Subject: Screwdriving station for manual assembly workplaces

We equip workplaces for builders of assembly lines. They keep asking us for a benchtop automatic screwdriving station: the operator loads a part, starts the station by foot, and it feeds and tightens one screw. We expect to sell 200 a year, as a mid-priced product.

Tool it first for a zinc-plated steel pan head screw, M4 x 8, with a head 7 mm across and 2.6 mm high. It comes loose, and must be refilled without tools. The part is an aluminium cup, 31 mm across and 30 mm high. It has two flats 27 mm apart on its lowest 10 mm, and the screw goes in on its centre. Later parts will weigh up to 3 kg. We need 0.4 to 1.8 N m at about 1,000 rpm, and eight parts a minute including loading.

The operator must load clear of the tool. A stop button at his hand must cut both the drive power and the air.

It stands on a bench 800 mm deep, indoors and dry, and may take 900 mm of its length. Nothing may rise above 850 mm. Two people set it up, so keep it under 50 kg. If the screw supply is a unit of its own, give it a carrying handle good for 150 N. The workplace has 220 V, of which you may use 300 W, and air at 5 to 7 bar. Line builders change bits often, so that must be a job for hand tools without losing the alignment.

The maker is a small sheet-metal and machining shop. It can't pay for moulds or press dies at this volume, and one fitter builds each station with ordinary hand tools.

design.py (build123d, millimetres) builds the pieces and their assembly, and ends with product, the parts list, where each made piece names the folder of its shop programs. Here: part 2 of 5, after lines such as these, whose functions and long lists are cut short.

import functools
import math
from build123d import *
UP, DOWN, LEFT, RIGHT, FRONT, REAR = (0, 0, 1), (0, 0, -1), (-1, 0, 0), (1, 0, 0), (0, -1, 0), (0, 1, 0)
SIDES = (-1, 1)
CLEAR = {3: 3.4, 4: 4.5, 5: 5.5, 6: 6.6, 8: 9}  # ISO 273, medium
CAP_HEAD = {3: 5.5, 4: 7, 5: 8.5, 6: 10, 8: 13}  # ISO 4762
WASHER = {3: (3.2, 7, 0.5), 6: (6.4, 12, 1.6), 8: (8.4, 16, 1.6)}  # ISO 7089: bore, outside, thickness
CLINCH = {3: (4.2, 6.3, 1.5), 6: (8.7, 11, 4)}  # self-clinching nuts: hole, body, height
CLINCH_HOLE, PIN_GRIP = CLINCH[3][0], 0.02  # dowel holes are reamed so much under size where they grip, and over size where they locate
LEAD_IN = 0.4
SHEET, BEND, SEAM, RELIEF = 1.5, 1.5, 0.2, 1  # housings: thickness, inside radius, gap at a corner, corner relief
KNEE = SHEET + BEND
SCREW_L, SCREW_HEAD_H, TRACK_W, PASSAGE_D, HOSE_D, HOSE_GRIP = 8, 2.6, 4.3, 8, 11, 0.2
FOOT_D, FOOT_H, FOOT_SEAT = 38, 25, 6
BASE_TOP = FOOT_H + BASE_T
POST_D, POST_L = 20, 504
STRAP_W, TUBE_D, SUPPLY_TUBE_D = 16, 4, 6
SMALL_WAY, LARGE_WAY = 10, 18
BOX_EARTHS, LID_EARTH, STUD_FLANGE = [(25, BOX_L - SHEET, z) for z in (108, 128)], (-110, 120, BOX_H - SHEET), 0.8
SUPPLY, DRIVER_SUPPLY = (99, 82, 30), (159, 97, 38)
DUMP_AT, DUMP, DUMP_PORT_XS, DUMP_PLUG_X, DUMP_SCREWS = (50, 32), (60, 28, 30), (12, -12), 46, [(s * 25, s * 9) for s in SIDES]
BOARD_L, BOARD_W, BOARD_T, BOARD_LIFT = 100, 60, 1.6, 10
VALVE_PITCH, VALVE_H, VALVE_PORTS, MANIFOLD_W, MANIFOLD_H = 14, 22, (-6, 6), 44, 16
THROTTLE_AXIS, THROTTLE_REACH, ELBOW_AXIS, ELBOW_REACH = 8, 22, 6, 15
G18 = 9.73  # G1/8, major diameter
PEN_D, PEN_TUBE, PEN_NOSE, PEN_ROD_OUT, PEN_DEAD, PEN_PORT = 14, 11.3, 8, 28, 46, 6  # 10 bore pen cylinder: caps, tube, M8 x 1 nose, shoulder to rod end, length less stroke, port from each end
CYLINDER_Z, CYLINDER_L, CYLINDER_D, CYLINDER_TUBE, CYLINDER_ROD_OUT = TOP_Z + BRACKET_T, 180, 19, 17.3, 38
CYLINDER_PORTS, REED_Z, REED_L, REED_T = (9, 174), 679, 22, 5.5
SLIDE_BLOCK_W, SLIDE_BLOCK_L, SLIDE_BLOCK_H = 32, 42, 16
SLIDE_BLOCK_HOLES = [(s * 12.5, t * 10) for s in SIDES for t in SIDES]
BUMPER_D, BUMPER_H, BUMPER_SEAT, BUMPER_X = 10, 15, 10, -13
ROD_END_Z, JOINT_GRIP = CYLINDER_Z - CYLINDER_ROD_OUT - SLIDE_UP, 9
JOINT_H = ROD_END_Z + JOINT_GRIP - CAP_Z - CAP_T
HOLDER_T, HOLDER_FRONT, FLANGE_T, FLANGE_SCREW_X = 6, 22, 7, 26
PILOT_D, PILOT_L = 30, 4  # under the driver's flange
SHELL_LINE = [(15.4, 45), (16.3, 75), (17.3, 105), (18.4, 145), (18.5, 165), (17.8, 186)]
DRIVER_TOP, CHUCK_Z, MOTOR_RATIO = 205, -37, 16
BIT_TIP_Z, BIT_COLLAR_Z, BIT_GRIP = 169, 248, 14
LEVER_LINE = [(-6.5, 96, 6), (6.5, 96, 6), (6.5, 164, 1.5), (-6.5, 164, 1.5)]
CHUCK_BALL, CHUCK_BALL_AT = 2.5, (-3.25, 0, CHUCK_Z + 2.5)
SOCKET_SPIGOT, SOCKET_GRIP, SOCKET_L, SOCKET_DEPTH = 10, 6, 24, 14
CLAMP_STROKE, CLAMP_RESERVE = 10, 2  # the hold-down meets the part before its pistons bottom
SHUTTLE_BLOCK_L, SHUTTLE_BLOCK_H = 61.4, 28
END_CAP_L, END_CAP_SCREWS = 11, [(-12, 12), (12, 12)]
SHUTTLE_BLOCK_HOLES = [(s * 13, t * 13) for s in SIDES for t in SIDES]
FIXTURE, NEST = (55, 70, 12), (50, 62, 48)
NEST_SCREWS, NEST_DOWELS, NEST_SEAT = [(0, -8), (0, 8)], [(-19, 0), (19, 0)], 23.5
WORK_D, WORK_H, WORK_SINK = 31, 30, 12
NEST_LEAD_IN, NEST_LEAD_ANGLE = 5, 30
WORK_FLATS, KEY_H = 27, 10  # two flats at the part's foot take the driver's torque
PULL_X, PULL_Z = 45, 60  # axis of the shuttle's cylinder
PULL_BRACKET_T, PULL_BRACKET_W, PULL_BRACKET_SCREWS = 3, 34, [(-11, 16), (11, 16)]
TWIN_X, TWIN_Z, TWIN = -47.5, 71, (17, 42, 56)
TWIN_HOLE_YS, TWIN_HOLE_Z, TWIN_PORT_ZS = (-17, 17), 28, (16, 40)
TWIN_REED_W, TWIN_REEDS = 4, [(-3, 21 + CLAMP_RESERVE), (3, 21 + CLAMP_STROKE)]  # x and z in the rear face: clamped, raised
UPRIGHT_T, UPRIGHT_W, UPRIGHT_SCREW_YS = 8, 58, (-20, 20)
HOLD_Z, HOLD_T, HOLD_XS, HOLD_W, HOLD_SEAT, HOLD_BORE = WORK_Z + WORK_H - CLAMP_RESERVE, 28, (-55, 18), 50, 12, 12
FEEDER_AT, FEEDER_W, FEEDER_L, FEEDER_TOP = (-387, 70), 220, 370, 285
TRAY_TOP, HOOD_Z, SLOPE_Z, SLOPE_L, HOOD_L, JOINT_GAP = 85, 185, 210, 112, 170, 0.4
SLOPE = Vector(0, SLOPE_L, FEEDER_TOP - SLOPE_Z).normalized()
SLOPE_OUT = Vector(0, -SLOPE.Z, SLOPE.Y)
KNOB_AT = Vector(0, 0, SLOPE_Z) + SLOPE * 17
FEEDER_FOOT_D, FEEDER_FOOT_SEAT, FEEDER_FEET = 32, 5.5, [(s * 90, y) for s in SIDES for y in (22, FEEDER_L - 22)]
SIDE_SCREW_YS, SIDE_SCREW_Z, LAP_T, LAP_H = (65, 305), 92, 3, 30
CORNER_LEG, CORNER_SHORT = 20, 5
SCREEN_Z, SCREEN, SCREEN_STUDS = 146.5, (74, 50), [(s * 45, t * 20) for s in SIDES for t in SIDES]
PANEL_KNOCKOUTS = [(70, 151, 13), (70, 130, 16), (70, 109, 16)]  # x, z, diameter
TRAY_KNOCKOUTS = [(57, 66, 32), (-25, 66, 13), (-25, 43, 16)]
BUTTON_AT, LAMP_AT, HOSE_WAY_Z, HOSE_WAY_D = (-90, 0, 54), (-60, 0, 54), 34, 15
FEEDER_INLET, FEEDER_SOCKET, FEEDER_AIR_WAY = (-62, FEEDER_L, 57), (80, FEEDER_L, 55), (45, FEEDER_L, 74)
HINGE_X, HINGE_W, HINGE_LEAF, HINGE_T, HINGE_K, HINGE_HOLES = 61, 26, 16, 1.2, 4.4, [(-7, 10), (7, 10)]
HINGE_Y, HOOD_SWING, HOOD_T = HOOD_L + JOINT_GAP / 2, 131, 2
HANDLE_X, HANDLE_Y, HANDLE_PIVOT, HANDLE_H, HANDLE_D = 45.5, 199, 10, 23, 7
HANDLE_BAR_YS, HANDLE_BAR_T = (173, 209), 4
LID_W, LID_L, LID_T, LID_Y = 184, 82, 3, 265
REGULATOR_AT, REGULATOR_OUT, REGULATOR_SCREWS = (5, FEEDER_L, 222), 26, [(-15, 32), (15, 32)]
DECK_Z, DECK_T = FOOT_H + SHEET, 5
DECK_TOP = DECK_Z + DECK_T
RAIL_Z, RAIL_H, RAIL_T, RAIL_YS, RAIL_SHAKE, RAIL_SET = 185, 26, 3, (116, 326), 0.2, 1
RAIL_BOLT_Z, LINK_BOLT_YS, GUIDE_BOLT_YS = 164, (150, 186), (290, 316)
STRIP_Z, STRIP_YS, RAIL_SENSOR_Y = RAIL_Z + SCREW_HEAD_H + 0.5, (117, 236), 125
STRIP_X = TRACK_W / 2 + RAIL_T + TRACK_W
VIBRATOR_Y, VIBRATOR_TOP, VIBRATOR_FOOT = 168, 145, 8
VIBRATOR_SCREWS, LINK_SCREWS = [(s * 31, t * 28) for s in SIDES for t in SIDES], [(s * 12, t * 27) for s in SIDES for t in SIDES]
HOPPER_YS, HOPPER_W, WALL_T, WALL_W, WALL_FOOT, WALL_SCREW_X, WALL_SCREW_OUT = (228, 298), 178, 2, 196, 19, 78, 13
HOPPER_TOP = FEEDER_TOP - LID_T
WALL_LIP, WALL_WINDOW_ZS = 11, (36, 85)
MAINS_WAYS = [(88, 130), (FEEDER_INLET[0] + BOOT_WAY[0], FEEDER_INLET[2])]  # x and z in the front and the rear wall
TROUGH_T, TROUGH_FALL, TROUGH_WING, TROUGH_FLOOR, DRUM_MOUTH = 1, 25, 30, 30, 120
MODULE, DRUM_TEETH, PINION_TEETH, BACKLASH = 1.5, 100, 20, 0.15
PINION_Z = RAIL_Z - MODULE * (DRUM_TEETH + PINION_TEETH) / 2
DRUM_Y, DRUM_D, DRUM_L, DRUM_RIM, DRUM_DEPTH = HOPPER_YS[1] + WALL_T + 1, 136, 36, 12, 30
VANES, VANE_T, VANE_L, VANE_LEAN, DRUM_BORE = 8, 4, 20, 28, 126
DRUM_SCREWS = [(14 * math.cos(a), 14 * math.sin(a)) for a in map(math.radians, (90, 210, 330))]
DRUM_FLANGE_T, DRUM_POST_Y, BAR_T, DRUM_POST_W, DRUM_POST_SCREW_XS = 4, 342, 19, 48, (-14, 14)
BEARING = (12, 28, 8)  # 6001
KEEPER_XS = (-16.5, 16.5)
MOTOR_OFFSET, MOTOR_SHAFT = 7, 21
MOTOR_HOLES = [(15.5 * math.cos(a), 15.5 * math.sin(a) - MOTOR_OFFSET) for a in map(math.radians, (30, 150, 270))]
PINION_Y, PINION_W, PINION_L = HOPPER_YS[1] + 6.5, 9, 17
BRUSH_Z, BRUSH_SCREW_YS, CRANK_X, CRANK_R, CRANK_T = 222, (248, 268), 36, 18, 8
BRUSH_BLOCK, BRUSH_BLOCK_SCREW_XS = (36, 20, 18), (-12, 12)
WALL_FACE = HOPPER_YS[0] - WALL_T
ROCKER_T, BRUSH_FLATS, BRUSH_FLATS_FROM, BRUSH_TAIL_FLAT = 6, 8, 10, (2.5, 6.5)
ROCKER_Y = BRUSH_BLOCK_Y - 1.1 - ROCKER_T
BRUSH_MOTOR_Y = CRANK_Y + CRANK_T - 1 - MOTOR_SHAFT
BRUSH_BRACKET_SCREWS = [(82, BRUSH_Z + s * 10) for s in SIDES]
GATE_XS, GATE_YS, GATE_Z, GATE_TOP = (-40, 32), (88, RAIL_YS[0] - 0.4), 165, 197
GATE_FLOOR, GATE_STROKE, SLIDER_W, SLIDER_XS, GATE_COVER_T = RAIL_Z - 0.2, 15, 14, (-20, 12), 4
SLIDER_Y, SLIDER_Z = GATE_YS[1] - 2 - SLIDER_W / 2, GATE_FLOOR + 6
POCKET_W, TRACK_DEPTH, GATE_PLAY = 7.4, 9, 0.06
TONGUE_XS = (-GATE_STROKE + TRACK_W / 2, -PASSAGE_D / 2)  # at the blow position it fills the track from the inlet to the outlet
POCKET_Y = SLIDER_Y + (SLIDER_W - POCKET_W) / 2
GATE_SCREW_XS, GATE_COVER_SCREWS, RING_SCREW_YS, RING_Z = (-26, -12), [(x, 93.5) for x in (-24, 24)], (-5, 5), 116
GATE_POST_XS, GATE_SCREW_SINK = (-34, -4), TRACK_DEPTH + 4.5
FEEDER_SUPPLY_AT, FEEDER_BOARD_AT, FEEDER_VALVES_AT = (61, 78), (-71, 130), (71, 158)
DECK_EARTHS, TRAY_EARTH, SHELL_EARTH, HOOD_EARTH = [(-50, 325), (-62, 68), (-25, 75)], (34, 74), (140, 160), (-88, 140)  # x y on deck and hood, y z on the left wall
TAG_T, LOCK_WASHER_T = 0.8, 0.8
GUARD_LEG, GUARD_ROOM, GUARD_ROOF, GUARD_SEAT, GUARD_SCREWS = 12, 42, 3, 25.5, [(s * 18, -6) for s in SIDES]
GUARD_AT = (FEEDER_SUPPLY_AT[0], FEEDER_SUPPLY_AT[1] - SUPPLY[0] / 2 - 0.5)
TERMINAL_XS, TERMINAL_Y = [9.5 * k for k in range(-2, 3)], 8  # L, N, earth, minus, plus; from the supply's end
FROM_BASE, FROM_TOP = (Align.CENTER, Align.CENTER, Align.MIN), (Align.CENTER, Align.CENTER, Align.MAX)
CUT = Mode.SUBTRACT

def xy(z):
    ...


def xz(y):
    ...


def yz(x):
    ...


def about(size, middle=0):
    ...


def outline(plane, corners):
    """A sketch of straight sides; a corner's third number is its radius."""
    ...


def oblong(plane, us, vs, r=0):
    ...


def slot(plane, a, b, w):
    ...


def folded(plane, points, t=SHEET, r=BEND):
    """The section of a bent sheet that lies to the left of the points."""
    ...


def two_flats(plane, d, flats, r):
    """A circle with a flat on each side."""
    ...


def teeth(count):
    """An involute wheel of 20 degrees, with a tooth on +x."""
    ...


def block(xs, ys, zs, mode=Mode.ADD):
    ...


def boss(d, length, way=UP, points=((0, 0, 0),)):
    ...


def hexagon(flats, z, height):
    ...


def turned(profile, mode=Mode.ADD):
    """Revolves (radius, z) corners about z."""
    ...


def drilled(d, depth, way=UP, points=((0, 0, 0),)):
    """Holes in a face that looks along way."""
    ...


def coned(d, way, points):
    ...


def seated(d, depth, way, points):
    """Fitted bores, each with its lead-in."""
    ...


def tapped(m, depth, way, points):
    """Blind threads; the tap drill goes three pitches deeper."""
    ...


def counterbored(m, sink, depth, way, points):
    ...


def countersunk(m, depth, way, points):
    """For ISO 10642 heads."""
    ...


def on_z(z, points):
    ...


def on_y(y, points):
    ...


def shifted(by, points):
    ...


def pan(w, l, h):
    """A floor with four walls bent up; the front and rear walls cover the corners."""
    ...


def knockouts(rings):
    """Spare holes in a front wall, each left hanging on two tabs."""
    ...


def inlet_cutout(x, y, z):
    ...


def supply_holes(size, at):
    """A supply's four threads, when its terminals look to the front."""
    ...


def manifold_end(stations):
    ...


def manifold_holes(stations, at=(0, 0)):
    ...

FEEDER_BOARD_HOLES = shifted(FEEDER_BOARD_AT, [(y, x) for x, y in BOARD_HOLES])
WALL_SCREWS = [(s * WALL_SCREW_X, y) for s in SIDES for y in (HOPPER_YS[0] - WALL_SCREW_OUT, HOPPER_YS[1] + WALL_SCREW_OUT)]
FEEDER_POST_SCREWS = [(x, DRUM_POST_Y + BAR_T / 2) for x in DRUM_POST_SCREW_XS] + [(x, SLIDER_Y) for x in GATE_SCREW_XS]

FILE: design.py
def make_nest():
    w, l, h = NEST
    with BuildPart() as nest:
        extrude(oblong(xy(0), about(w), about(l), 4), h, dir=UP)
        key = two_flats(xy(h - NEST_LEAD_IN), WORK_D + 0.2, WORK_FLATS + 0.2, 5.5)
        extrude(key, WORK_SINK - NEST_LEAD_IN, dir=DOWN, mode=CUT)
        extrude(key, NEST_LEAD_IN, taper=-NEST_LEAD_ANGLE, mode=CUT)
        counterbored(4, h - NEST_SEAT, h, UP, on_z(h, NEST_SCREWS))
        drilled(4.1, 10, DOWN, on_z(0, NEST_DOWELS))
    return nest.part


def make_shuttle_cylinder_foot():
    t, axis = PULL_BRACKET_T, PULL_Z - BASE_TOP
    with BuildPart() as foot:
        extrude(folded(yz(-PULL_BRACKET_W / 2), [(-t, axis + 17), (-t, 0), (24, 0)], t, t), PULL_BRACKET_W, dir=RIGHT)
        drilled(CLEAR[PEN_NOSE], t, REAR, [(0, 0, axis)])
        drilled(CLEAR[4], t, DOWN, on_z(0, PULL_BRACKET_SCREWS))
    return foot.part


def make_clamp_upright():
    """About the middle of the twin-rod cylinder, on the base."""
    face, high = TWIN[0] / 2, TWIN_Z + TWIN[2] - BASE_TOP
    with BuildPart() as upright:
        extrude(outline(xz(-UPRIGHT_W / 2), [(-7.5, 0), (face + UPRIGHT_T, 0), (face + UPRIGHT_T, high), (face, high), (face, UPRIGHT_T), (-7.5, UPRIGHT_T)]), UPRIGHT_W, dir=REAR)
        drilled(CLEAR[4], UPRIGHT_T, DOWN, [(0, y, 0) for y in UPRIGHT_SCREW_YS])
        drilled(3, UPRIGHT_T, LEFT, [(face, y, TWIN_Z + TWIN_HOLE_Z - BASE_TOP) for y in TWIN_HOLE_YS])
    return upright.part


def make_hold_down():
    with BuildPart() as plate:
        extrude(oblong(xy(0), HOLD_XS, about(HOLD_W)), HOLD_T, dir=UP)
        drilled(HOLD_BORE, HOLD_T, DOWN)  # the sleeve passes without touching
        coned(HOLD_BORE + 1, UP, [(0, 0, HOLD_T)])
        counterbored(3, HOLD_T - HOLD_SEAT, HOLD_T, UP, [(TWIN_X, y, HOLD_T) for y in TWIN_HOLE_YS])
    return plate.part


# ---------------------------------------------------------------- feeder housing

def make_feeder_tray():
    lower = lambda points: shifted((0, 0, -FOOT_H), points)
    with BuildPart() as tray:
        pan(FEEDER_W, FEEDER_L, TRAY_TOP - FOOT_H)
        drilled(CLEAR[5], SHEET, DOWN, on_z(0, FEEDER_FEET))
        for d, screws in ((8, supply_holes(SUPPLY, FEEDER_SUPPLY_AT)), (12, FEEDER_POST_SCREWS)):  # the deck's screws come out through the floor
            drilled(d, SHEET, DOWN, on_z(0, screws))
        drilled(16.3, SHEET, FRONT, lower([BUTTON_AT, LAMP_AT]))
        knockouts([(x, z - FOOT_H, d) for x, z, d in TRAY_KNOCKOUTS])
        extrude(slot(xz(0), (0, -10), (0, HOSE_WAY_Z - FOOT_H), HOSE_WAY_D), 12, dir=REAR, mode=CUT)  # the hose's way runs through the bend
        drilled(12.2, SHEET, REAR, lower([FEEDER_SOCKET]))  # GX12
        drilled(SMALL_WAY, SHEET, REAR, lower([FEEDER_AIR_WAY]))
        inlet_cutout(*lower([FEEDER_INLET])[0])
    return tray.part


def make_lap_strip():
    """Stands inside the seam between tray and shell."""
    span = SIDE_SCREW_YS[1] - SIDE_SCREW_YS[0]
    with BuildPart() as strip:
        extrude(oblong(yz(0), about(span + 40), about(LAP_H), 3), LAP_T, dir=RIGHT)
        drilled(3, LAP_T, LEFT, [(0, s * span / 2, SIDE_SCREW_Z - TRAY_TOP) for s in SIDES])
    return strip.part


def make_feeder_shell():
    """About the front edge of the tray's rim."""
    half, top, low, seam, step = FEEDER_W / 2, FEEDER_TOP - TRAY_TOP, JOINT_GAP, HOOD_L + JOINT_GAP, HOOD_Z - JOINT_GAP - TRAY_TOP
    lower = lambda points: shifted((0, 0, -TRAY_TOP), points)
    with BuildPart() as shell:
        extrude(folded(xz(seam), [(half, low), (half, top), (-half, top), (-half, low)]), FEEDER_L - KNEE - seam, dir=REAR)
        extrude(folded(yz(KNEE - half), [(FEEDER_L, low), (FEEDER_L, top), (seam, top)]), FEEDER_W - 2 * KNEE, dir=RIGHT)
        block(about(FEEDER_W - 2 * (SHEET + SEAM)), (FEEDER_L - SHEET, FEEDER_L), (low, top - KNEE - RELIEF))
        for s in SIDES:
            block((s * half, s * (half - SHEET)), (seam, FEEDER_L), (low, top - KNEE - RELIEF))
            block((s * half, s * (half - SHEET)), (0, seam), (low, step))
        drilled(CLEAR[3], SHEET, RIGHT, lower([(half, y, SIDE_SCREW_Z) for y in SIDE_SCREW_YS]))
        block((-half, SHEET - half), (0, FEEDER_L), (0, step), CUT)
        extrude(oblong(xy(top), about(LID_W + 1), about(LID_L + 1, LID_Y), 2), SHEET, dir=DOWN, mode=CUT)
        drilled(CLEAR[3], SHEET, UP, [(s * HINGE_X + x, HINGE_Y + y, top) for s in SIDES for x, y in HINGE_HOLES])
        drilled(CLEAR[4], SHEET, UP, [(s * HANDLE_X, HANDLE_Y, top) for s in SIDES])
        drilled(CLEAR[4], SHEET, REAR, lower(shifted(REGULATOR_AT, on_y(0, REGULATOR_SCREWS))))
    return shell.part


def make_shell_side():
    # The foot of the shell's left wall is welded in and ground flush, as two deep legs don't pass the brake's ram
    with BuildPart() as side:
        extrude(oblong(yz(0), (0, FEEDER_L), (JOINT_GAP, HOOD_Z - JOINT_GAP - TRAY_TOP)), SHEET, dir=RIGHT)
        drilled(CLEAR[3], SHEET, LEFT, [(0, y, SIDE_SCREW_Z - TRAY_TOP) for y in SIDE_SCREW_YS])
    return side.part


def make_corner_angle():
    # Ties the shell's rear wall to a side wall
    with BuildPart() as angle:
        extrude(folded(xy(CORNER_SHORT), [(0, -CORNER_LEG), (0, 0), (-CORNER_LEG, 0)]), FEEDER_TOP - TRAY_TOP - 2 * CORNER_SHORT, dir=UP)
    return angle.part


def make_handle_bar():
    # Under the shell's top: leads the handle's load into the walls, and takes the hinges' screws
    with BuildPart() as bar:
        extrude(oblong(xy(0), about(FEEDER_W - 10), HANDLE_BAR_YS, 3), HANDLE_BAR_T, dir=DOWN)
        drilled(3, HANDLE_BAR_T, UP, [(s * HINGE_X + x, HINGE_Y + y, 0) for s in SIDES for x, y in HINGE_HOLES])
        drilled(CLEAR[4], HANDLE_BAR_T, UP, [(s * HANDLE_X, HANDLE_Y, 0) for s in SIDES])
    return bar.part


def make_screen_panel():
    with BuildPart() as panel:
        extrude(oblong(xz(0), about(FEEDER_W - 2 * SHEET), (JOINT_GAP, HOOD_Z - TRAY_TOP)), SHEET, dir=REAR)
        extrude(oblong(xz(0), about(SCREEN[0]), about(SCREEN[1], SCREEN_Z - TRAY_TOP)), SHEET, dir=REAR, mode=CUT)
        knockouts([(x, z - TRAY_TOP, d) for x, z, d in PANEL_KNOCKOUTS])
    return panel.part


def make_feeder_hood():
    """About the middle of its lower front edge."""
    half, knee, top = FEEDER_W / 2, SLOPE_Z - HOOD_Z, FEEDER_TOP - HOOD_Z
    rise, outer = math.atan2(SLOPE.Z, SLOPE.Y), 2 * HOOD_T
    start, end = outer * math.tan((math.pi / 2 - rise) / 2), math.hypot(SLOPE_L, top - knee) - outer * math.tan(rise / 2)
    section = Plane(origin=Vector(0, 0, knee) + SLOPE * start, x_dir=RIGHT, z_dir=-SLOPE)
    cheek = [(0, 0), (HOOD_L, 0), (HOOD_L, top), (SLOPE_L + outer / SLOPE.Z, top), (0, knee - outer / SLOPE.Y)]
    with BuildPart() as hood:
        extrude(folded(yz(outer - half), [(HOOD_L, top), (SLOPE_L, top), (0, knee), (0, 0)], HOOD_T, HOOD_T), FEEDER_W - 2 * outer, dir=RIGHT)
        extrude(folded(section, [(half, -10), (half, 0), (-half, 0), (-half, -10)], HOOD_T, HOOD_T), end - start, dir=SLOPE)
        for s in SIDES:
            extrude(outline(yz(s * half), cheek), HOOD_T, dir=(-s, 0, 0))
        block(about(FEEDER_W - 2 * (HOOD_T + SEAM)), (0, HOOD_T), (0, knee - outer))
        block(about(FEEDER_W - 2 * (HOOD_T + SEAM)), (SLOPE_L + outer, HOOD_L), (top - HOOD_T, top))
        drilled(CLINCH_HOLE, HOOD_T, UP, [(s * HINGE_X + x, HINGE_Y - y, top) for s in SIDES for x, y in HINGE_HOLES])
        drilled(CLEAR[4], HOOD_T, SLOPE_OUT, [KNOB_AT - Vector(0, 0, HOOD_Z)])
    return hood.part


def make_hopper_lid():
    with BuildPart() as lid:
        extrude(oblong(xy(0), about(LID_W), about(LID_L), 2), LID_T, dir=UP)
        drilled(18, LID_T, DOWN, [(-47, 0, 0)])  # for a finger
    return lid.part


# ---------------------------------------------------------------- inside the feeder

def make_feeder_deck():
    half, front, rear = FEEDER_W / 2 - 7, 7, FEEDER_L - 7
    with BuildPart() as deck:
        extrude(outline(xy(0), [(-half, front, 3), (-12, front, 3), (-12, 60, 6), (17, 60, 6), (17, front, 3), (half, front, 3), (half, rear, 3), (-half, rear, 3)]), DECK_T, dir=UP)
        extrude(slot(xy(0), (-half - 5, TRAY_EARTH[0]), (1 - half, TRAY_EARTH[0]), 10), DECK_T, dir=UP, mode=CUT)  # passes the tray's earth stud
        drilled(5, DECK_T, DOWN, on_z(0, FEEDER_FEET))
        drilled(4, DECK_T, DOWN, on_z(0, WALL_SCREWS + DECK_EARTHS + shifted((0, VIBRATOR_Y), VIBRATOR_SCREWS)))
        drilled(3, DECK_T, DOWN, on_z(0, FEEDER_BOARD_HOLES + manifold_holes(2, FEEDER_VALVES_AT) + shifted(GUARD_AT, GUARD_SCREWS)))
        countersunk(5, DECK_T, DOWN, on_z(0, FEEDER_POST_SCREWS))
        countersunk(3, DECK_T, DOWN, on_z(0, supply_holes(SUPPLY, FEEDER_SUPPLY_AT)))
    return deck.part


def make_terminal_guard():
    """Shuts in the mains terminals and the end of the cable's sheath while the hood is open. About the middle of its inner face, on the deck."""
    under, top, row, (x, y) = SUPPLY[2] + 0.5, GUARD_ROOM + GUARD_ROOF, TERMINAL_Y + 0.5, FEEDER_FEET[2]
    with BuildPart() as guard:
        extrude(outline(yz(-SUPPLY[1] / 2), [(-GUARD_LEG, 0), (0, 0), (0, under), (21, under), (21, top), (-GUARD_LEG, top)]), SUPPLY[1], dir=RIGHT)
        extrude(slot(xy(under), (TERMINAL_XS[0], row), (TERMINAL_XS[-1], row), 14), GUARD_ROOM - under, dir=UP, mode=CUT)
        drilled(7, GUARD_ROOF, UP, [(sum(TERMINAL_XS[:2]) / 2, row, top)])
        drilled(4.5, GUARD_ROOF, UP, [(wire, row, top) for wire in TERMINAL_XS[2:]])
        counterbored(3, top - GUARD_SEAT, top, UP, on_z(top, GUARD_SCREWS))
        drilled(5.5, 2, DOWN, [(x - GUARD_AT[0], y - GUARD_AT[1], 0)])  # over a foot's screw
    return guard.part


def hopper_wall(out, mains_way, lip=0):
    """A wall whose inner face is y = 0 and whose foot and lip point along out. Under the trough, two windows pass the leads and a grommet the mains cable."""
    high = HOPPER_TOP - DECK_TOP
    line = [(out * lip, high)] * (lip > 0) + [(0, high), (0, 0), (out * (WALL_FOOT + WALL_T), 0)]
    extrude(folded(yz(-WALL_W / 2), line[::out], WALL_T, WALL_T), WALL_W, dir=RIGHT)
    drilled(CLEAR[4], WALL_T, DOWN, [(s * WALL_SCREW_X, out * WALL_SCREW_OUT, 0) for s in SIDES])
    for s in SIDES:
        extrude(oblong(xz(0), about(48, s * 62), WALL_WINDOW_ZS, 8), WALL_T, dir=(0, out, 0), mode=CUT)
    drilled(SMALL_WAY, WALL_T, (0, -out, 0), [(mains_way[0], 0, mains_way[1] - DECK_TOP)])


def make_hopper_front():
    through = lambda d, points: drilled(d, WALL_T, REAR, on_y(0, shifted((0, -DECK_TOP), points)))
    gap, foot, top = TRACK_W / 2 + RAIL_T + 1, RAIL_Z - RAIL_H - RAIL_SET - 0.3 - DECK_TOP, STRIP_Z + SHEET + RAIL_SET + 0.5 - DECK_TOP
    with BuildPart() as wall:
        hopper_wall(-1, MAINS_WAYS[0])
        extrude(outline(xz(0), [(-gap, foot), (gap, foot), (gap, top - 13), (STRIP_X + SHEET + 1, top - 13), (STRIP_X + SHEET + 1, top), (-gap, top)]), WALL_T, dir=FRONT, mode=CUT)
        through(13, [(0, BRUSH_Z)])
        through(42, [(0, PINION_Z - MOTOR_OFFSET)])  # the drum's motor goes in here
        through(CLEAR[3], [(x, BRUSH_Z) for x in BRUSH_BLOCK_SCREW_XS])
        through(CLEAR[4], BRUSH_BRACKET_SCREWS)
    return wall.part


def make_hopper_rear():
    through = lambda d, points: drilled(d, WALL_T, FRONT, on_y(0, shifted((0, -DECK_TOP), points)))
    with BuildPart() as wall:
        hopper_wall(1, MAINS_WAYS[1], WALL_LIP)  # the lip reaches under the fill opening's edge, and keeps screws off the gears
        through(DRUM_MOUTH, [(0, RAIL_Z)])
        through(12.5, [(0, PINION_Z)])
        through(CLEAR[3], shifted((0, PINION_Z), MOTOR_HOLES))
    return wall.part


def make_hopper_trough():
    """About the lowest point of the drum's mouth; the floor falls toward it."""
    fall, half, floor = math.radians(TROUGH_FALL), HOPPER_W / 2, TROUGH_FLOOR / 2
    wing, long = (half - floor) * math.tan(math.radians(TROUGH_WING)), HOPPER_YS[1] - HOPPER_YS[0]
    section = Plane((0, 0, 0), RIGHT, (0, -math.cos(fall), math.sin(fall))).offset(-100)
    with BuildPart() as room:
        extrude(outline(section, [(-half, 250), (-half, wing, 3), (-floor, 0, 3), (floor, 0, 3), (half, wing, 3), (half, 250)]), 250, dir=section.z_dir)
        block(about(2 * HOPPER_W), (0.3 - long, 0), (-10, HOPPER_TOP - 1 - RAIL_Z + DRUM_MOUTH / 2), Mode.INTERSECT)
    wetted = [f for f in room.faces() if abs(f.normal_at().dot(section.z_dir)) < 1e-6]
    with BuildPart() as trough:
        add(Solid.thicken(Shell(wetted), TROUGH_T))
    return trough.part


def make_drum():
    """Its open end lies on z = 0. The vanes lean the way it turns, so they keep the screws until they are over the rail."""
    lean = math.radians(VANE_LEAN)
    with BuildPart() as drum:
        extrude(teeth(DRUM_TEETH), DRUM_RIM, dir=UP)
        boss(DRUM_D, DRUM_L)
        with BuildSketch() as room:
            Circle(DRUM_BORE / 2)
            with PolarLocations(DRUM_BORE / 2, VANES):
                SlotCenterPoint((0, 0), (-VANE_L * math.cos(lean), VANE_L * math.sin(lean)), VANE_T, mode=CUT)
            fillet([v for v in room.vertices() if Vector(v).length > DRUM_BORE / 2 - 0.01], 5.5)
        extrude(amount=DRUM_DEPTH, mode=CUT)
        drilled(BEARING[0], DRUM_L, DOWN)
        countersunk(4, DRUM_L - DRUM_DEPTH, DOWN, on_z(DRUM_DEPTH, DRUM_SCREWS))
    return drum.part


def make_drum_shaft():
    """The flange's face lies on z = 0."""
    r, shoulder = BEARING[0] / 2, DRUM_POST_Y + BAR_T - 2 * BEARING[2] - DRUM_Y - DRUM_L
    end = shoulder + 2 * BEARING[2] - 0.2
    with BuildPart() as shaft:
        turned([(0, -5), (r - 0.5, -5), (r - 0.02, -4.5), (r - 0.02, 0), (19, 0), (19, DRUM_FLANGE_T), (8, DRUM_FLANGE_T), (8, shoulder), (r, shoulder), (r, end - 0.5), (r - 0.5, end), (0, end)])
        drilled(4, DRUM_FLANGE_T, DOWN, on_z(0, DRUM_SCREWS))
        tapped(5, 12, UP, [(0, 0, end)])
    return shaft.part


def make_drum_post():
    axis, half = RAIL_Z - DECK_TOP, DRUM_POST_W / 2
    with BuildPart() as post:
        extrude(outline(xz(0), [(-half, 0), (half, 0), (half, axis + half, 12), (-half, axis + half, 12)]), BAR_T, dir=REAR)
        seated(BEARING[1], 2 * BEARING[2], REAR, [(0, BAR_T, axis)])
        drilled(BEARING[1] - 4, BAR_T, REAR, [(0, BAR_T, axis)])
        tapped(3, 8, REAR, [(x, BAR_T, axis) for x in KEEPER_XS])
        tapped(5, 13, DOWN, [(x, BAR_T / 2, 0) for x in DRUM_POST_SCREW_XS])
    return post.part


def make_pinion():
    with BuildPart() as pinion:
        extrude(teeth(PINION_TEETH), PINION_W, dir=UP)
        boss(18, PINION_L)
        seated(6, PINION_L, DOWN, [(0, 0, 0)])
        drilled(4, 9, REAR, [(0, 9, PINION_L - 4)])
    return pinion.part

def make_rail_plate(to_grind=0):
    """About the front end of its running edge. Slots set that edge just above the escapement's floor."""
    length, bolts = RAIL_YS[1] - RAIL_YS[0], RAIL_BOLT_Z - RAIL_Z
    with BuildPart() as plate:
        extrude(outline(yz(-RAIL_T / 2), [(0, to_grind), (0, -RAIL_H, 2), (length, -RAIL_H, 2), (length, to_grind)]), RAIL_T, dir=RIGHT)
        drilled(CLEAR[3], RAIL_T, RIGHT, [(RAIL_T / 2, y - RAIL_YS[0], bolts) for y in GUIDE_BOLT_YS])
        for y in LINK_BOLT_YS:
            extrude(slot(yz(-RAIL_T / 2), (y - RAIL_YS[0], bolts - RAIL_SET + 0.2), (y - RAIL_YS[0], bolts + RAIL_SET - 0.2), CLEAR[3]), RAIL_T, dir=RIGHT, mode=CUT)
    return plate.part


def make_rail_link():
    ledge, bolts, blade, stem = RAIL_Z - RAIL_H - RAIL_SET - VIBRATOR_TOP, RAIL_BOLT_Z - VIBRATOR_TOP, TRACK_W / 2, TRACK_W / 2 + RAIL_T
    right = [(17, 0), (17, 6), (stem, 6), (stem, ledge), (blade, ledge), (blade, bolts + 5)]
    with BuildPart() as link:
        extrude(outline(xz(-33), right + [(-x, z) for x, z in right[::-1]]), 66, dir=REAR)
        drilled(CLEAR[4], 6, DOWN, on_z(0, LINK_SCREWS))
        drilled(CLEAR[3], TRACK_W, RIGHT, [(blade, y - VIBRATOR_Y, bolts) for y in LINK_BOLT_YS])
    return link.part


def make_rail_spacer():
    with BuildPart() as spacer:
        boss(8, TRACK_W)
        drilled(CLEAR[3], TRACK_W, DOWN)
    return spacer.part


def make_lead_in_guide():
    """About the middle of its bolts, on the rail plate's outer face."""
    span, rise = GUIDE_BOLT_YS[1] - GUIDE_BOLT_YS[0], RAIL_Z - RAIL_BOLT_Z
    with BuildPart() as guide:
        extrude(folded(xz(-span / 2 - 9), [(17, rise + 17), (0, rise), (0, -5)], 1, 1), span + 18, dir=REAR)
        drilled(CLEAR[3], 1, LEFT, [(0, s * span / 2, 0) for s in SIDES])
    return guide.part


def make_head_strip():
    """Keeps the heads down on the rail. About the front end of its underside."""
    side, bolts = STRIP_X + SHEET, RAIL_BOLT_Z - STRIP_Z
    with BuildPart() as strip:
        extrude(folded(xz(0), [(side, -8.5), (side, SHEET), (-5, SHEET)]), STRIP_YS[1] - STRIP_YS[0], dir=REAR)
        for y in LINK_BOLT_YS:
            extrude(oblong(yz(STRIP_X), about(14, y - STRIP_YS[0]), (bolts - 6, -4), 2), SHEET, dir=RIGHT)
            extrude(slot(yz(STRIP_X), (y - STRIP_YS[0], bolts - 1), (y - STRIP_YS[0], bolts + 1), CLEAR[3]), SHEET, dir=RIGHT, mode=CUT)
        drilled(6.5, SHEET, DOWN, [(0, RAIL_SENSOR_Y - STRIP_YS[0], 0)])
    return strip.part


def make_brush_block():
    w, l, h = BRUSH_BLOCK
    with BuildPart() as bearing:
        extrude(oblong(xz(0), about(w), about(h), 2), l, dir=REAR)
        seated(8, l, FRONT, [(0, 0, 0)])
        coned(8 + 2 * LEAD_IN, REAR, [(0, l, 0)])
        counterbored(3, 6.5, l, FRONT, [(x, 0, 0) for x in BRUSH_BLOCK_SCREW_XS])
    return bearing.part


def make_brush_shaft():
    """Along z from its shoulder; the brush hangs toward +y."""
    shoulder = WALL_FACE + 1.1
    tail, end, r = ROCKER_Y - 1 - shoulder, BRUSH_SCREW_YS[1] + 9 - shoulder, 2.98
    with BuildPart() as shaft:
        turned([(0, tail), (r - 0.5, tail), (r, tail + 0.5), (r, 0), (5, 0), (5, end - 0.5), (4.5, end), (0, end)])
        for s in SIDES:
            block(about(10), (s * BRUSH_FLATS / 2, s * 5), (BRUSH_FLATS_FROM, end), CUT)
        block(about(6), (-3, -BRUSH_TAIL_FLAT[0]), (tail, tail + BRUSH_TAIL_FLAT[1]), CUT)  # for the rocker's set screw
        drilled(CLEAR[3], BRUSH_FLATS, FRONT, [(0, -BRUSH_FLATS / 2, y - shoulder) for y in BRUSH_SCREW_YS])
    return shaft.part


def make_rocker():
    tip = CRANK_X + CRANK_R + 7
    with BuildPart() as rocker:
        extrude(outline(xz(0), [(-8, -8, 7), (8, -8, 8), (16, -6, 8), (tip, -6, 5), (tip, 6, 5), (16, 6, 8), (8, 8, 8), (-8, 8, 7)]), ROCKER_T, dir=REAR)
        seated(6, ROCKER_T, REAR, [(0, ROCKER_T, 0)])
        extrude(slot(xz(0), (CRANK_X - CRANK_R - 1, 0), (CRANK_X + CRANK_R + 1, 0), 4.3), ROCKER_T, dir=REAR, mode=CUT)
        drilled(3, 8, UP, [(0, ROCKER_T / 2, 8)])
    return rocker.part


def make_crank():
    with BuildPart() as crank:
        extrude(oblong(xz(0), (-8, CRANK_R + 6), about(16), 3), CRANK_T, dir=REAR)
        seated(6, CRANK_T, FRONT, [(0, 0, 0)])
        drilled(4 - PIN_GRIP, CRANK_T, FRONT, [(CRANK_R, 0, 0)])
        drilled(4, 8, LEFT, [(-8, CRANK_T / 2, 0)])
    return crank.part


def make_brush_motor_bracket():
    """About the motor's shaft, on its seat."""
    reach, web, foot = WALL_FACE - BRUSH_MOTOR_Y, 35, BRUSH_BRACKET_SCREWS[0][0] - CRANK_X
    with BuildPart() as bracket:
        extrude(folded(xy(-21), [(-14, 0), (web + WALL_T, 0), (web + WALL_T, reach - WALL_T), (foot + 7, reach - WALL_T)], WALL_T, WALL_T), 42, dir=UP)
        drilled(12.5, WALL_T, FRONT)
        drilled(CLEAR[3], WALL_T, FRONT, [(-y, 0, -x) for x, y in MOTOR_HOLES])
        drilled(CLEAR[4], WALL_T, REAR, [(foot, reach, z - BRUSH_Z) for _, z in BRUSH_BRACKET_SCREWS])
    return bracket.part


def make_escapement_post():
    high = GATE_Z - DECK_TOP
    with BuildPart() as post:
        extrude(oblong(xy(0), GATE_POST_XS, about(BAR_T - 1)), high, dir=UP)
        tapped(5, 13, DOWN, [(x, 0, 0) for x in GATE_SCREW_XS])
        tapped(4, 12, UP, [(x, 0, high) for x in GATE_SCREW_XS])
        tapped(3, 8, RIGHT, [(GATE_POST_XS[1], y, RING_Z - DECK_TOP) for y in RING_SCREW_YS])
    return post.part


def make_escapement_block():
    """About the underside, below the waiting screw. The screw hangs in the track by its head; the channel's end stops the slider over the outlet."""
    top, floor, (front, rear), middle = GATE_TOP - GATE_Z, GATE_FLOOR - GATE_Z, [y - POCKET_Y for y in GATE_YS], SLIDER_Y - POCKET_Y
    with BuildPart() as gate:
        extrude(oblong(xy(0), GATE_XS, (front, rear)), top, dir=UP)
        extrude(oblong(xy(floor), (GATE_XS[0] + PEN_NOSE, SLIDER_XS[1] + GATE_STROKE), about(SLIDER_W, middle), 3.5), top, dir=UP, mode=CUT)
        block(about(POCKET_W + 0.2), (0, rear), (floor, top), CUT)
        for ends in (((0, 0), (0, rear + 5)), ((TONGUE_XS[0], 0), (GATE_STROKE, 0))):
            extrude(slot(xy(floor), *ends, TRACK_W), TRACK_DEPTH, dir=DOWN, mode=CUT)
        drilled(PASSAGE_D, top, DOWN, [(GATE_STROKE, 0, 0)])
        seated(SOCKET_SPIGOT, SOCKET_GRIP, DOWN, [(GATE_STROKE, 0, 0)])
        counterbored(4, GATE_SCREW_SINK, floor, UP, [(x, middle, floor) for x in GATE_SCREW_XS])
        tapped(3, 8, UP, on_z(top, shifted((0, -POCKET_Y), GATE_COVER_SCREWS)))
        drilled(PEN_NOSE, PEN_NOSE + 2, LEFT, [(GATE_XS[0], middle, SLIDER_Z - GATE_Z)])
    return gate.part


def make_escapement_slider():
    """Its tongue follows the screw along the track, and shuts the blow chamber behind it."""
    high, middle, tongue = GATE_TOP - GATE_FLOOR - GATE_PLAY, SLIDER_Y - POCKET_Y, TRACK_W - 2 * GATE_PLAY
    with BuildPart() as slider:
        extrude(oblong(xy(0), SLIDER_XS, about(SLIDER_W - GATE_PLAY, middle), 3.5), high, dir=UP)
        extrude(oblong(xy(0), TONGUE_XS, about(tongue), 1), TRACK_DEPTH - GATE_PLAY, dir=DOWN)
        extrude(slot(xy(0), (0, 0), (0, 10), POCKET_W), high, dir=UP, mode=CUT)
        tapped(4, 9.5, LEFT, [(SLIDER_XS[0], middle, SLIDER_Z - GATE_FLOOR)])
    return slider.part


def make_escapement_cover():
    (left, right), (front, rear), sensor = GATE_XS, [y - POCKET_Y for y in GATE_YS], RAIL_SENSOR_Y - POCKET_Y
    with BuildPart() as cover:
        extrude(outline(xy(0), [(left + 4, front, 2), (right, front, 2), (right, rear + 2, 2), (8, rear + 2, 2), (8, sensor + 8, 4), (-8, sensor + 8, 4), (-8, rear + 2, 2), (left + 4, rear + 2, 2)]), GATE_COVER_T, dir=UP)
        drilled(CLEAR[3], GATE_COVER_T, DOWN, on_z(0, shifted((0, -POCKET_Y), GATE_COVER_SCREWS)))
        drilled(5, GATE_COVER_T, DOWN, [(GATE_STROKE, 0, 0), (0, sensor, 0)])  # M5 for the blow port, M5 x 0.5 for the rail sensor
    return cover.part


# ---------------------------------------------------------------- standard parts

@functools.cache
def fastener(name):
    """A screw, nut, washer or pin by its standard's name."""
    kind, size = name.split()
    m, *rest = map(float, size.lstrip("M").split("x"))
    length, key = rest[0] if rest else 0, {3: 2, 4: 2.5, 5: 3, 6: 4, 8: 5}.get(m)
    with BuildPart() as part:
        if kind in ("ISO4762", "ISO7380", "ISO10642", "ISO4026"):
            shank = [(0, -length), (0.39 * m, -length), (m / 2, 0.11 * m - length)]
            head = {"ISO4762": [(m / 2, 0), (CAP_HEAD[m] / 2, 0), (CAP_HEAD[m] / 2, 0.9 * m), (CAP_HEAD[m] / 2 - 0.1 * m, m), (0, m)],
                    "ISO7380": [(m / 2, 0), (0.95 * m, 0), (0.95 * m, 0.1 * m), (0.75 * m, 0.38 * m), (0.42 * m, 0.55 * m), (0, 0.55 * m)],
                    "ISO10642": [(m / 2, -0.62 * m), (1.12 * m, 0), (0, 0)], "ISO4026": [(m / 2, 0), (0, 0)]}[kind]
            turned(shank + head)
            with BuildSketch(xy(head[-1][1])):
                RegularPolygon({"ISO4762": 0.4 * m, "ISO4026": m / 4}.get(kind, key / 2), 6, major_radius=False)
            extrude(amount=-0.42 * m, mode=CUT)
        elif kind in ("ISO4032", "ISO4035", "ISO10511"):
            flats = {3: 5.5, 4: 7, 5: 8, 6: 10, 8: 13, 16: 24}[m]
            high = {"ISO4032": {3: 2.4, 4: 3.2, 5: 4.7}.get(m), "ISO4035": m / 2, "ISO10511": {3: 2.4, 4: 3.2, 5: 4.7}.get(m)}[kind]
            hexagon(flats, 0, high)
            if kind == "ISO10511":
                top = {3: 4, 4: 5, 5: 6.2}[m]
                turned([(0, high), (0.47 * flats, high), (0.4 * flats, top), (0, top)])
            drilled(m, 2 * high, DOWN)
        elif kind == "ISO2338":
            boss(m, length)
            chamfer(part.edges().filter_by(GeomType.CIRCLE), m / 10)
        elif kind == "CLINCH":
            hole, body, high = CLINCH[m]
            turned([(m / 2, -0.9), (hole / 2, -0.9), (hole / 2, 0), (body / 2, 0), (body / 2, high), (m / 2, high)])
        elif kind == "ISO7089":
            bore, outside, high = WASHER[m]
            turned([(bore / 2, 0), (outside / 2, 0), (outside / 2, high), (bore / 2, high)])
        else:  # STANDOFF M4
            boss(7.1, length)
            drilled(m, length, DOWN)
    return part.part


def ring(outside, bore, high, z=0):
    with BuildPart() as part:
        boss(outside, high, UP, [(0, 0, z)])
        drilled(bore, high, DOWN, [(0, 0, z)])
    return part.part


def panel_nut(flats, bore, high, z):
    with BuildPart() as nut:
        hexagon(flats, z, high)
        drilled(bore, high, DOWN, [(0, 0, z)])
    return nut.part


def make_foot(d, m, seat):
    with BuildPart() as foot:
        turned([(m / 2 + 0.2, 0), (d / 2, 0), (d / 2 - 3, -FOOT_H, 3), (m + 0.5, -FOOT_H), (m + 0.5, -seat), (m / 2 + 0.2, -seat)])
    return foot.part


def make_bumper():
    with BuildPart() as bumper:
        turned([(2.1, 0), (BUMPER_D / 2, 0), (BUMPER_D / 2, BUMPER_H, 0.8), (3.6, BUMPER_H), (3.6, BUMPER_SEAT), (2.1, BUMPER_SEAT)])
    return bumper.part


def make_grommet(hole, panel):
    r, bore = hole / 2, hole / 2 - (1.5 if hole < 12 else 2)
    with BuildPart() as grommet:
        turned([(bore, 2), (r + 1.5, 2, 1), (r + 1.5, 0), (r, 0), (r, -panel), (r + 0.6, -panel), (r - 0.4, -panel - 2), (bore, -panel - 2)])
    return grommet.part


def make_strap(tube, room):
    """Round a post and two air lines, which lie toward +x, with room for leads beside them."""
    reach = (POST_D + tube) / 2
    with BuildPart() as strap:
        for grow, mode in ((1, Mode.ADD), (0, CUT)):
            big, small = POST_D / 2 + grow, tube + room + grow
            c = (big - small) / reach
            s = math.sqrt(1 - c * c)
            with BuildSketch():
                Circle(big)
                with Locations((reach, 0)):
                    Circle(small)
                Polygon((big * c, -big * s), (reach + small * c, -small * s), (reach + small * c, small * s), (big * c, big * s), align=None)
            extrude(amount=STRAP_W / 2, both=True, mode=mode)
    return strap.part


def rail_section(high, waist, play=0):
    w, n = 7.5 + play, waist / 2 + play
    right = [(w, -play), (w, 0.45 * high), (n, 0.58 * high), (n, 0.68 * high), (w, 0.8 * high), (w, 0.95 * high + play), (w - 0.05 * high, high + play)]
    return right + [(-x, z) for x, z in right[::-1]]


def make_rail(length, high, waist, holes, hole, head, sink):
    with BuildPart() as rail:
        extrude(outline(xz(-length / 2), rail_section(high, waist)), length, dir=REAR)
        drilled(hole, high, UP, [(0, y, high) for y in holes])
        drilled(head, sink, UP, [(0, y, high) for y in holes])
    return rail.part


def make_slide_block():
    with BuildPart() as carriage:
        block(about(SLIDE_BLOCK_W), about(26.7), (4, SLIDE_BLOCK_H))
        block(about(31), about(SLIDE_BLOCK_L), (4, SLIDE_BLOCK_H - 0.6))
        extrude(outline(xz(-30), rail_section(10, 12.6, 0.05)), 60, dir=REAR, mode=CUT)
        drilled(3, 4, UP, on_z(SLIDE_BLOCK_H, SLIDE_BLOCK_HOLES))
    return carriage.part


def make_shuttle_block():
    with BuildPart() as carriage:
        block(about(34), about(SHUTTLE_BLOCK_L - 2 * END_CAP_L), (4.3, SHUTTLE_BLOCK_H))
        extrude(outline(xz(-30), rail_section(15, 11, 0.05)), 60, dir=REAR, mode=CUT)
        drilled(4, 5.5, UP, on_z(SHUTTLE_BLOCK_H, SHUTTLE_BLOCK_HOLES))
        for s in SIDES:
            drilled(3, 5, (0, s, 0), on_y(s * (SHUTTLE_BLOCK_L / 2 - END_CAP_L), END_CAP_SCREWS))
    return carriage.part


def make_shuttle_block_cap():
    with BuildPart() as cap:
        extrude(oblong(xz(SHUTTLE_BLOCK_L / 2), about(33), (4.3, 26), 1.5), END_CAP_L, dir=FRONT)
        extrude(outline(xz(0), rail_section(15, 11, 0.05)), 40, dir=REAR, mode=CUT)
        drilled(4, 2, REAR, [(0, SHUTTLE_BLOCK_L / 2, 21)])  # grease port
        counterbored(3, 2.5, END_CAP_L, REAR, on_y(SHUTTLE_BLOCK_L / 2, END_CAP_SCREWS))
    return cap.part


def make_bearing_ring(inner):
    return ring(17.1, BEARING[0], BEARING[2]) if inner else ring(BEARING[1], 17.2, BEARING[2])


def make_bush():
    with BuildPart() as bush:
        turned([(3, 1), (6, 1), (6, 0), (4, 0), (4, -4.5), (3.6, -5), (3, -5)])
    return bush.part


def make_board_standoff():
    with BuildPart() as standoff:
        hexagon(5.5, 0, BOARD_LIFT)
        boss(3, 5, DOWN)
        drilled(3, 6, UP, [(0, 0, BOARD_LIFT)])
    return standoff.part


def make_weld_stud(m, flange):
    with BuildPart() as stud:
        boss(flange, STUD_FLANGE)
        boss(m, 10)
    return stud.part


def make_earth_tag():
    with BuildPart() as tag:
        extrude(slot(xy(0), (0, 0), (4, 0), 8), TAG_T, dir=UP)
        boss(4.4, 10, RIGHT, [(7, 0, 2.2)])
        drilled(4.3, TAG_T, DOWN)
    return tag.part


# ---------------------------------------------------------------- air parts

def round_cylinder(bore, tube, cap_d, length, nose, nose_l, rod, caps, ports):
    """The shoulder lies on z = 0, the rod points to +z, the M5 ports to +x."""
    r, t = cap_d / 2, tube / 2
    with BuildPart() as body:
        turned([(0, -length), (r - 0.5, -length), (r, 0.5 - length), (r, caps[1] - length), (t, caps[1] - length), (t, -caps[0]), (r, -caps[0]), (r, 0), (nose / 2, 0),
                (nose / 2, nose_l - 0.6), (nose / 2 - 0.6, nose_l), (rod / 2 + 0.05, nose_l), (rod / 2 + 0.05, -caps[0]), (bore / 2, -caps[0]), (bore / 2, caps[1] - length), (0, caps[1] - length)])
        drilled(10, 1, RIGHT, [(r + 0.2, 0, -z) for z in ports])
        drilled(5, 4.5, RIGHT, [(r, 0, -z) for z in ports])
    return body.part


def piston_rod(bore, rod, back, piston_l, out):
    with BuildPart() as part:
        turned([(0, -back), (bore / 2 - 0.05, -back), (bore / 2 - 0.05, piston_l - back), (rod / 2, piston_l - back), (rod / 2, out - 0.5), (rod / 2 - 0.5, out), (0, out)])
    return part.part


def make_slide_cylinder():
    return round_cylinder(16, CYLINDER_TUBE, CYLINDER_D, CYLINDER_L, 16, 17, 6, (15, 12), CYLINDER_PORTS)


def make_slide_rod():
    return piston_rod(16, 6, CYLINDER_L - 12, 28, CYLINDER_ROD_OUT)


def pen_ports(stroke):
    return PEN_PORT, PEN_DEAD + stroke - PEN_PORT


def make_pen_cylinder(stroke):
    return round_cylinder(10, PEN_TUBE, PEN_D, PEN_DEAD + stroke, PEN_NOSE, PEN_NOSE, 4, (10, 10), pen_ports(stroke))


def make_pen_rod(stroke):
    return piston_rod(10, 4, PEN_DEAD + stroke - 10, PEN_DEAD - 20, PEN_ROD_OUT)


def make_twin_cylinder():
    t, w, h = TWIN
    with BuildPart() as body:
        extrude(oblong(xy(0), about(t), about(w), 1), h, dir=UP)
        block(about(7), (-w / 2, 0.6 - w / 2), (0, h), CUT)
        block(about(7), (-w / 2, 2 - w / 2), about(2.5, 23), CUT)
        for x, _ in TWIN_REEDS:  # switch grooves
            block(about(TWIN_REED_W, x), about(TWIN_REED_W, w / 2), (0, h), CUT)
        drilled(10, 40, DOWN, [(0, s * 9, 6) for s in SIDES])
        drilled(6.1, 10, UP, [(0, s * 9, h) for s in SIDES])
        drilled(CLEAR[3], t, LEFT, [(-t / 2, y, TWIN_HOLE_Z) for y in TWIN_HOLE_YS])
        drilled(5.8, 3.5, LEFT, [(-t / 2, y, TWIN_HOLE_Z) for y in TWIN_HOLE_YS])
        drilled(5, 4, LEFT, [(-t / 2, 0, z) for z in TWIN_PORT_ZS])
    return body.part


def make_twin_switch():
    with BuildPart() as switch:
        extrude(oblong(xy(-REED_L / 2), about(TWIN_REED_W), about(TWIN_REED_W), 0.5), REED_L, dir=UP)
    return switch.part


def make_twin_rods():
    top = HOLD_Z - TWIN_Z
    with BuildPart() as rods:
        extrude(oblong(xy(TWIN[2]), about(15), about(41), 1), top - TWIN[2], dir=UP)
        boss(9.9, 40 - CLAMP_STROKE, UP, [(0, s * 9, 6) for s in SIDES])
        boss(6, TWIN[2] - 6, UP, [(0, s * 9, 6) for s in SIDES])
        drilled(3, 6, UP, [(0, y, top) for y in TWIN_HOLE_YS])
    return rods.part


def make_floating_joint():
    with BuildPart() as joint:
        turned([(0, -7.5), (2.5, -7.5), (3, -7), (3, 0), (5, 0), (5, 4), (7.5, 4), (7.5, 19, 2), (4.5, 19), (4.5, 22), (0, 22)])
        hexagon(11, 0, 4)
        hexagon(10, 22, JOINT_H - 22)
        drilled(6, JOINT_GRIP + 1, UP, [(0, 0, JOINT_H)])
    return joint.part


def make_depth_stop():
    with BuildPart() as stop:
        turned([(0, 0), (2.4, 0, 0.8), (2.4, 5), (2.5, 5), (2.5, 52), (0, 52)])
        with BuildSketch(xy(52)):
            RegularPolygon(1.25, 6, major_radius=False)
        extrude(amount=-3, mode=CUT)
    return stop.part


def make_throttle():
    with BuildPart() as needle:
        turned([(0, -3.5), (2.5, -3.5), (2.5, 13), (1.5, 13), (1.5, 21), (3, 21), (3, 25, 0.6), (0, 25)])
        hexagon(8, 0, 2.5)
        hexagon(7, 13.5, 4)
    return needle.part


def make_throttle_banjo():
    with BuildPart() as banjo:
        boss(10.5, 11, UP, [(0, 0, 2.5)])
        for d, a, b in ((7.5, 0, 9), (10.4, 9, THROTTLE_REACH - 3), (6.5, 9, THROTTLE_REACH), (10, THROTTLE_REACH - 1.8, THROTTLE_REACH)):
            boss(d, b - a, RIGHT, [(a, 0, THROTTLE_AXIS)])
        drilled(5, 14, DOWN)
        drilled(4.1, 12, RIGHT, [(THROTTLE_REACH, 0, THROTTLE_AXIS)])
    return banjo.part


def make_elbow():
    with BuildPart() as elbow:
        turned([(0, -3.5), (2.5, -3.5), (2.5, 0), (4.5, 0), (4.5, ELBOW_AXIS + 4.5, 3), (0, ELBOW_AXIS + 4.5)])
        boss(8.4, ELBOW_REACH, RIGHT, [(0, 0, ELBOW_AXIS)])
        drilled(4.1, 10, RIGHT, [(ELBOW_REACH, 0, ELBOW_AXIS)])
    return elbow.part


def make_fitting(thread, thread_l, flats, high, tube):
    with BuildPart() as fitting:
        turned([(0, -thread_l), (thread / 2, -thread_l), (thread / 2, 0), (flats / 2 - 0.2, 0), (flats / 2 - 0.2, high - 2.2), (tube / 2 + 1, high - 2.2), (tube / 2 + 1, high - 1.1),
                (tube / 2 + 2, high - 1.1), (tube / 2 + 2, high), (0, high)])
        hexagon(flats, 0, 4)
        drilled(tube + 0.1, high - 3, UP, [(0, 0, high)])
        drilled(0.6 * tube, high + thread_l, UP, [(0, 0, high)])
    return fitting.part


def make_port_plug():
    with BuildPart() as plug:
        boss(5, 3.5, DOWN)
        hexagon(7, 0, 3.5)
    return plug.part


def make_reed_switch():
    """About the middle of the face that lies on the cylinder."""
    with BuildPart() as switch:
        extrude(oblong(xy(-REED_L / 2), about(7), (-REED_T, 0), 1), REED_L, dir=UP)
    return switch.part


def make_reed_band(tube):
    r = tube / 2
    with BuildPart() as band:
        for grow, mode in ((0.4, Mode.ADD), (0, CUT)):
            extrude(oblong(xy(-3), about(7 + 2 * grow), (-r - REED_T - grow, 0), 1 + grow), 6, dir=UP, mode=mode)
            Cylinder(r + grow, 6, mode=mode)
    return band.part


def valve_places(stations):
    return [VALVE_PITCH * (k - (stations - 1) / 2) for k in range(stations)]


def supply_ports(stations):
    return [s * manifold_end(stations) for s in SIDES[:stations - 1]]


def make_manifold(stations):
    end = manifold_end(stations)
    with BuildPart() as manifold:
        extrude(oblong(xy(0), about(2 * end + 16), about(MANIFOLD_W), 1), MANIFOLD_H, dir=UP)
        boss(9, 10, UP, [(x, -y, MANIFOLD_H) for x, y in manifold_holes(stations)])  # silencers
        drilled(CLEAR[3], MANIFOLD_H, DOWN, on_z(0, manifold_holes(stations)))
        drilled(G18, 7, UP, [(x, 0, MANIFOLD_H) for x in supply_ports(stations)])
        drilled(6, 2 * end, LEFT, [(-end, 0, 7)])
    return manifold.part


def make_valve():
    with BuildPart() as valve:
        extrude(oblong(xy(0), about(10), about(MANIFOLD_W), 1), VALVE_H, dir=UP)
        drilled(5, 4.5, UP, [(0, y, VALVE_H) for y in VALVE_PORTS])
    return valve.part


def make_valve_coil():
    with BuildPart() as coil:
        extrude(oblong(xy(1), about(10), (MANIFOLD_W / 2, MANIFOLD_W / 2 + 24), 1), VALVE_H - 2, dir=UP)
        block(about(7), about(6, MANIFOLD_W / 2 + 18), (VALVE_H - 1, VALVE_H + 5))  # keyed plug
    return coil.part


def make_dump_valve():
    l, w, h = DUMP
    with BuildPart() as valve:
        extrude(oblong(xy(0), about(l), about(w), 1), h, dir=UP)
        boss(12, 16, LEFT, [(-l / 2, 0, h / 2)])  # silencer
        drilled(G18, 7, UP, [(x, 0, h) for x in DUMP_PORT_XS])
        drilled(CLEAR[3], h, DOWN, on_z(0, DUMP_SCREWS))
    return valve.part


def make_dump_valve_coil():
    l, _, h = DUMP
    with BuildPart() as coil:
        extrude(oblong(xy(3), (l / 2, DUMP_PLUG_X + 8), about(22), 2), h - 4, dir=UP)
        block(about(7, DUMP_PLUG_X), about(10), (h - 1, h + 5))  # keyed plug
    return coil.part


def make_regulator():
    with BuildPart() as regulator:
        extrude(oblong(xy(-20), about(40), about(40, REGULATOR_OUT), 4), 40, dir=UP)
        boss(28, 16, UP, [(0, REGULATOR_OUT, 20)])
        block(about(44), (0, 4.5), (20, 40))
        block(about(44), (0, 44), (20, 22))
        boss(40, 20, REAR, [(0, REGULATOR_OUT + 20, 0)])  # gauge
        drilled(36, 2, REAR, [(0, REGULATOR_OUT + 40, 0)])
        drilled(4, 4.5, FRONT, on_y(0, REGULATOR_SCREWS))
        drilled(6, 12, UP, [(0, REGULATOR_OUT, 36)])
        drilled(32, 7, DOWN, [(0, REGULATOR_OUT, -20)])
        for s in SIDES:
            drilled(G18, 8, (s, 0, 0), [(s * 20, REGULATOR_OUT, 0)])
    return regulator.part


def make_regulator_knob():
    with BuildPart() as knob:
        turned([(0, 26), (3, 26), (3, 36), (14, 36), (13, 66, 2), (0, 66)])
        with PolarLocations(14.6, 12), Locations((0, 0, 40)):
            Cylinder(1.8, 22, align=FROM_BASE, mode=CUT)
    return knob.part


def make_regulator_bowl():
    with BuildPart() as bowl:
        turned([(17, -20), (17, -75, 12), (4, -75), (4, -88), (0, -88), (0, -72), (14.5, -72, 10), (14.5, -14), (16, -14), (16, -20)])
    return bowl.part


def make_air_cock():
    with BuildPart() as cock:
        turned([(0, -6), (G18 / 2, -6), (G18 / 2, 0), (7.5, 0), (7.5, 40, 1), (0, 40)])
        boss(14, 15, RIGHT, [(0, 0, 20)])
        block((15, 22), about(4), (8, 32))
        drilled(8.1, 16, UP, [(0, 0, 40)])
    return cock.part


# ---------------------------------------------------------------- the driver, sold as one unit

def shell_line(grow):
    return [(r + grow, z) for r, z in SHELL_LINE]


def make_driver_shell(side):
    with BuildPart() as shell:
        with BuildSketch(Plane.XZ):
            with BuildLine():
                outer, inner = Spline(*shell_line(0)), Spline(*shell_line(-2.2))
                crown = RadiusArc(outer @ 1, (14, 195), -14)
                Polyline(crown @ 1, (12.8, 195), (11.3, DRIVER_TOP), (6, DRIVER_TOP), (6, 198), (10, 194), inner @ 1)
                Line(inner @ 0, outer @ 0)
            make_face()
        revolve(axis=Axis.Z)
        block((-20 * side, 0.1 * side), about(40), (0, DRIVER_TOP), CUT)
        extrude(outline(xz(0), LEVER_LINE), 25, dir=FRONT, mode=CUT)
        for z in (176, 180):  # vents
            extrude(slot(yz(10 * side), (-5, z), (5, z), 1.6), 10, dir=(side, 0, 0), mode=CUT)
    return shell.part


def make_driver_lever():
    with BuildPart() as lever:
        with BuildSketch(Plane.XZ):
            with BuildLine():
                outer, inner = Spline(*shell_line(1.5)), Spline(*shell_line(-1))
                Line(inner @ 0, outer @ 0)
                Line(inner @ 1, outer @ 1)
            make_face()
        revolve(axis=Axis.Z)
        extrude(outline(xz(0), LEVER_LINE), 25, dir=FRONT, mode=Mode.INTERSECT)
    return lever.part


def make_driver_hanger():
    with BuildPart() as hanger:
        with Locations(Location((0, -17, 196), (35, 0, 0))):
            Torus(5.5, 0.8)
        turned([(0, 190), (16.3, 190), (14, 195), (12.8, 195), (11.3, DRIVER_TOP), (0, DRIVER_TOP)], CUT)
    return hanger.part


def make_driver_nose():
    with BuildPart() as nose:
        extrude(outline(xy(0), [(-31, -9, 5), (-14, -20, 12), (14, -20, 12), (31, -9, 5), (31, 9, 5), (14, 20, 12), (-14, 20, 12), (-31, 9, 5)]), FLANGE_T, dir=UP)
        turned([(0, FLANGE_T), (13.5, FLANGE_T), (13.5, 21), (17, 21, 1), (15, 38, 20), (15, 45), (0, 45)])
        boss(PILOT_D - 0.04, PILOT_L, DOWN)
        drilled(23.2, 45 + PILOT_L, DOWN, [(0, 0, -PILOT_L)])
        drilled(CLEAR[5], FLANGE_T, DOWN, [(s * FLANGE_SCREW_X, 0, 0) for s in SIDES])
    return nose.part


def make_driver_gear_case():
    with BuildPart() as case:
        turned([(6, -22), (7.5, -22), (7.5, 45), (13, 45), (13, 92), (2.1, 92), (2.1, 90.5), (10.5, 90.5), (10.5, 49), (4.3, 49), (4.3, 46.5), (6, 46.5), (6, 43), (4.3, 43), (4.3, -18.5), (6, -18.5)])
    return case.part


def make_driver_stator():
    with BuildPart() as stator:
        turned([(2.05, 92), (14, 92), (14, 150), (2.05, 150), (2.05, 146), (7.4, 146), (7.4, 96), (2.05, 96)])
    return stator.part


def make_driver_rotor():
    with BuildPart() as rotor:
        turned([(0, 70.5), (4, 70.5), (4, 90), (2, 90), (2, 97), (7, 97), (7, 145), (2, 145), (2, 149.5), (0, 149.5)])
    return rotor.part


def make_driver_board():
    with BuildPart() as board:
        block(about(24), (3, 4.6), (150, 184))
        for x in (-8, 0, 8):  # the three half bridges
            block(about(6, x), (0.5, 3), (156, 166))
        boss(8, 9, FRONT, [(0, 3, 175)])
    return board.part


def make_driver_spindle():
    with BuildPart() as spindle:
        turned([(0, CHUCK_Z), (4.5, CHUCK_Z), (4.5, -23), (4, -23), (4, 49.5), (10.3, 49.5), (10.3, 70), (0, 70)])
        drilled(5, BIT_GRIP, DOWN, [(0, 0, CHUCK_Z)])
        drilled(CHUCK_BALL + 0.05, 4.5, LEFT, [(-4.5, 0, CHUCK_BALL_AT[2])])
        block((1.5, 2.6), about(4.2), (CHUCK_Z + BIT_GRIP - 5, CHUCK_Z + BIT_GRIP))  # drives the bit's flat
    return spindle.part


def make_driver_chuck_ball():
    with BuildPart() as ball:
        Sphere(CHUCK_BALL / 2)
    return ball.part
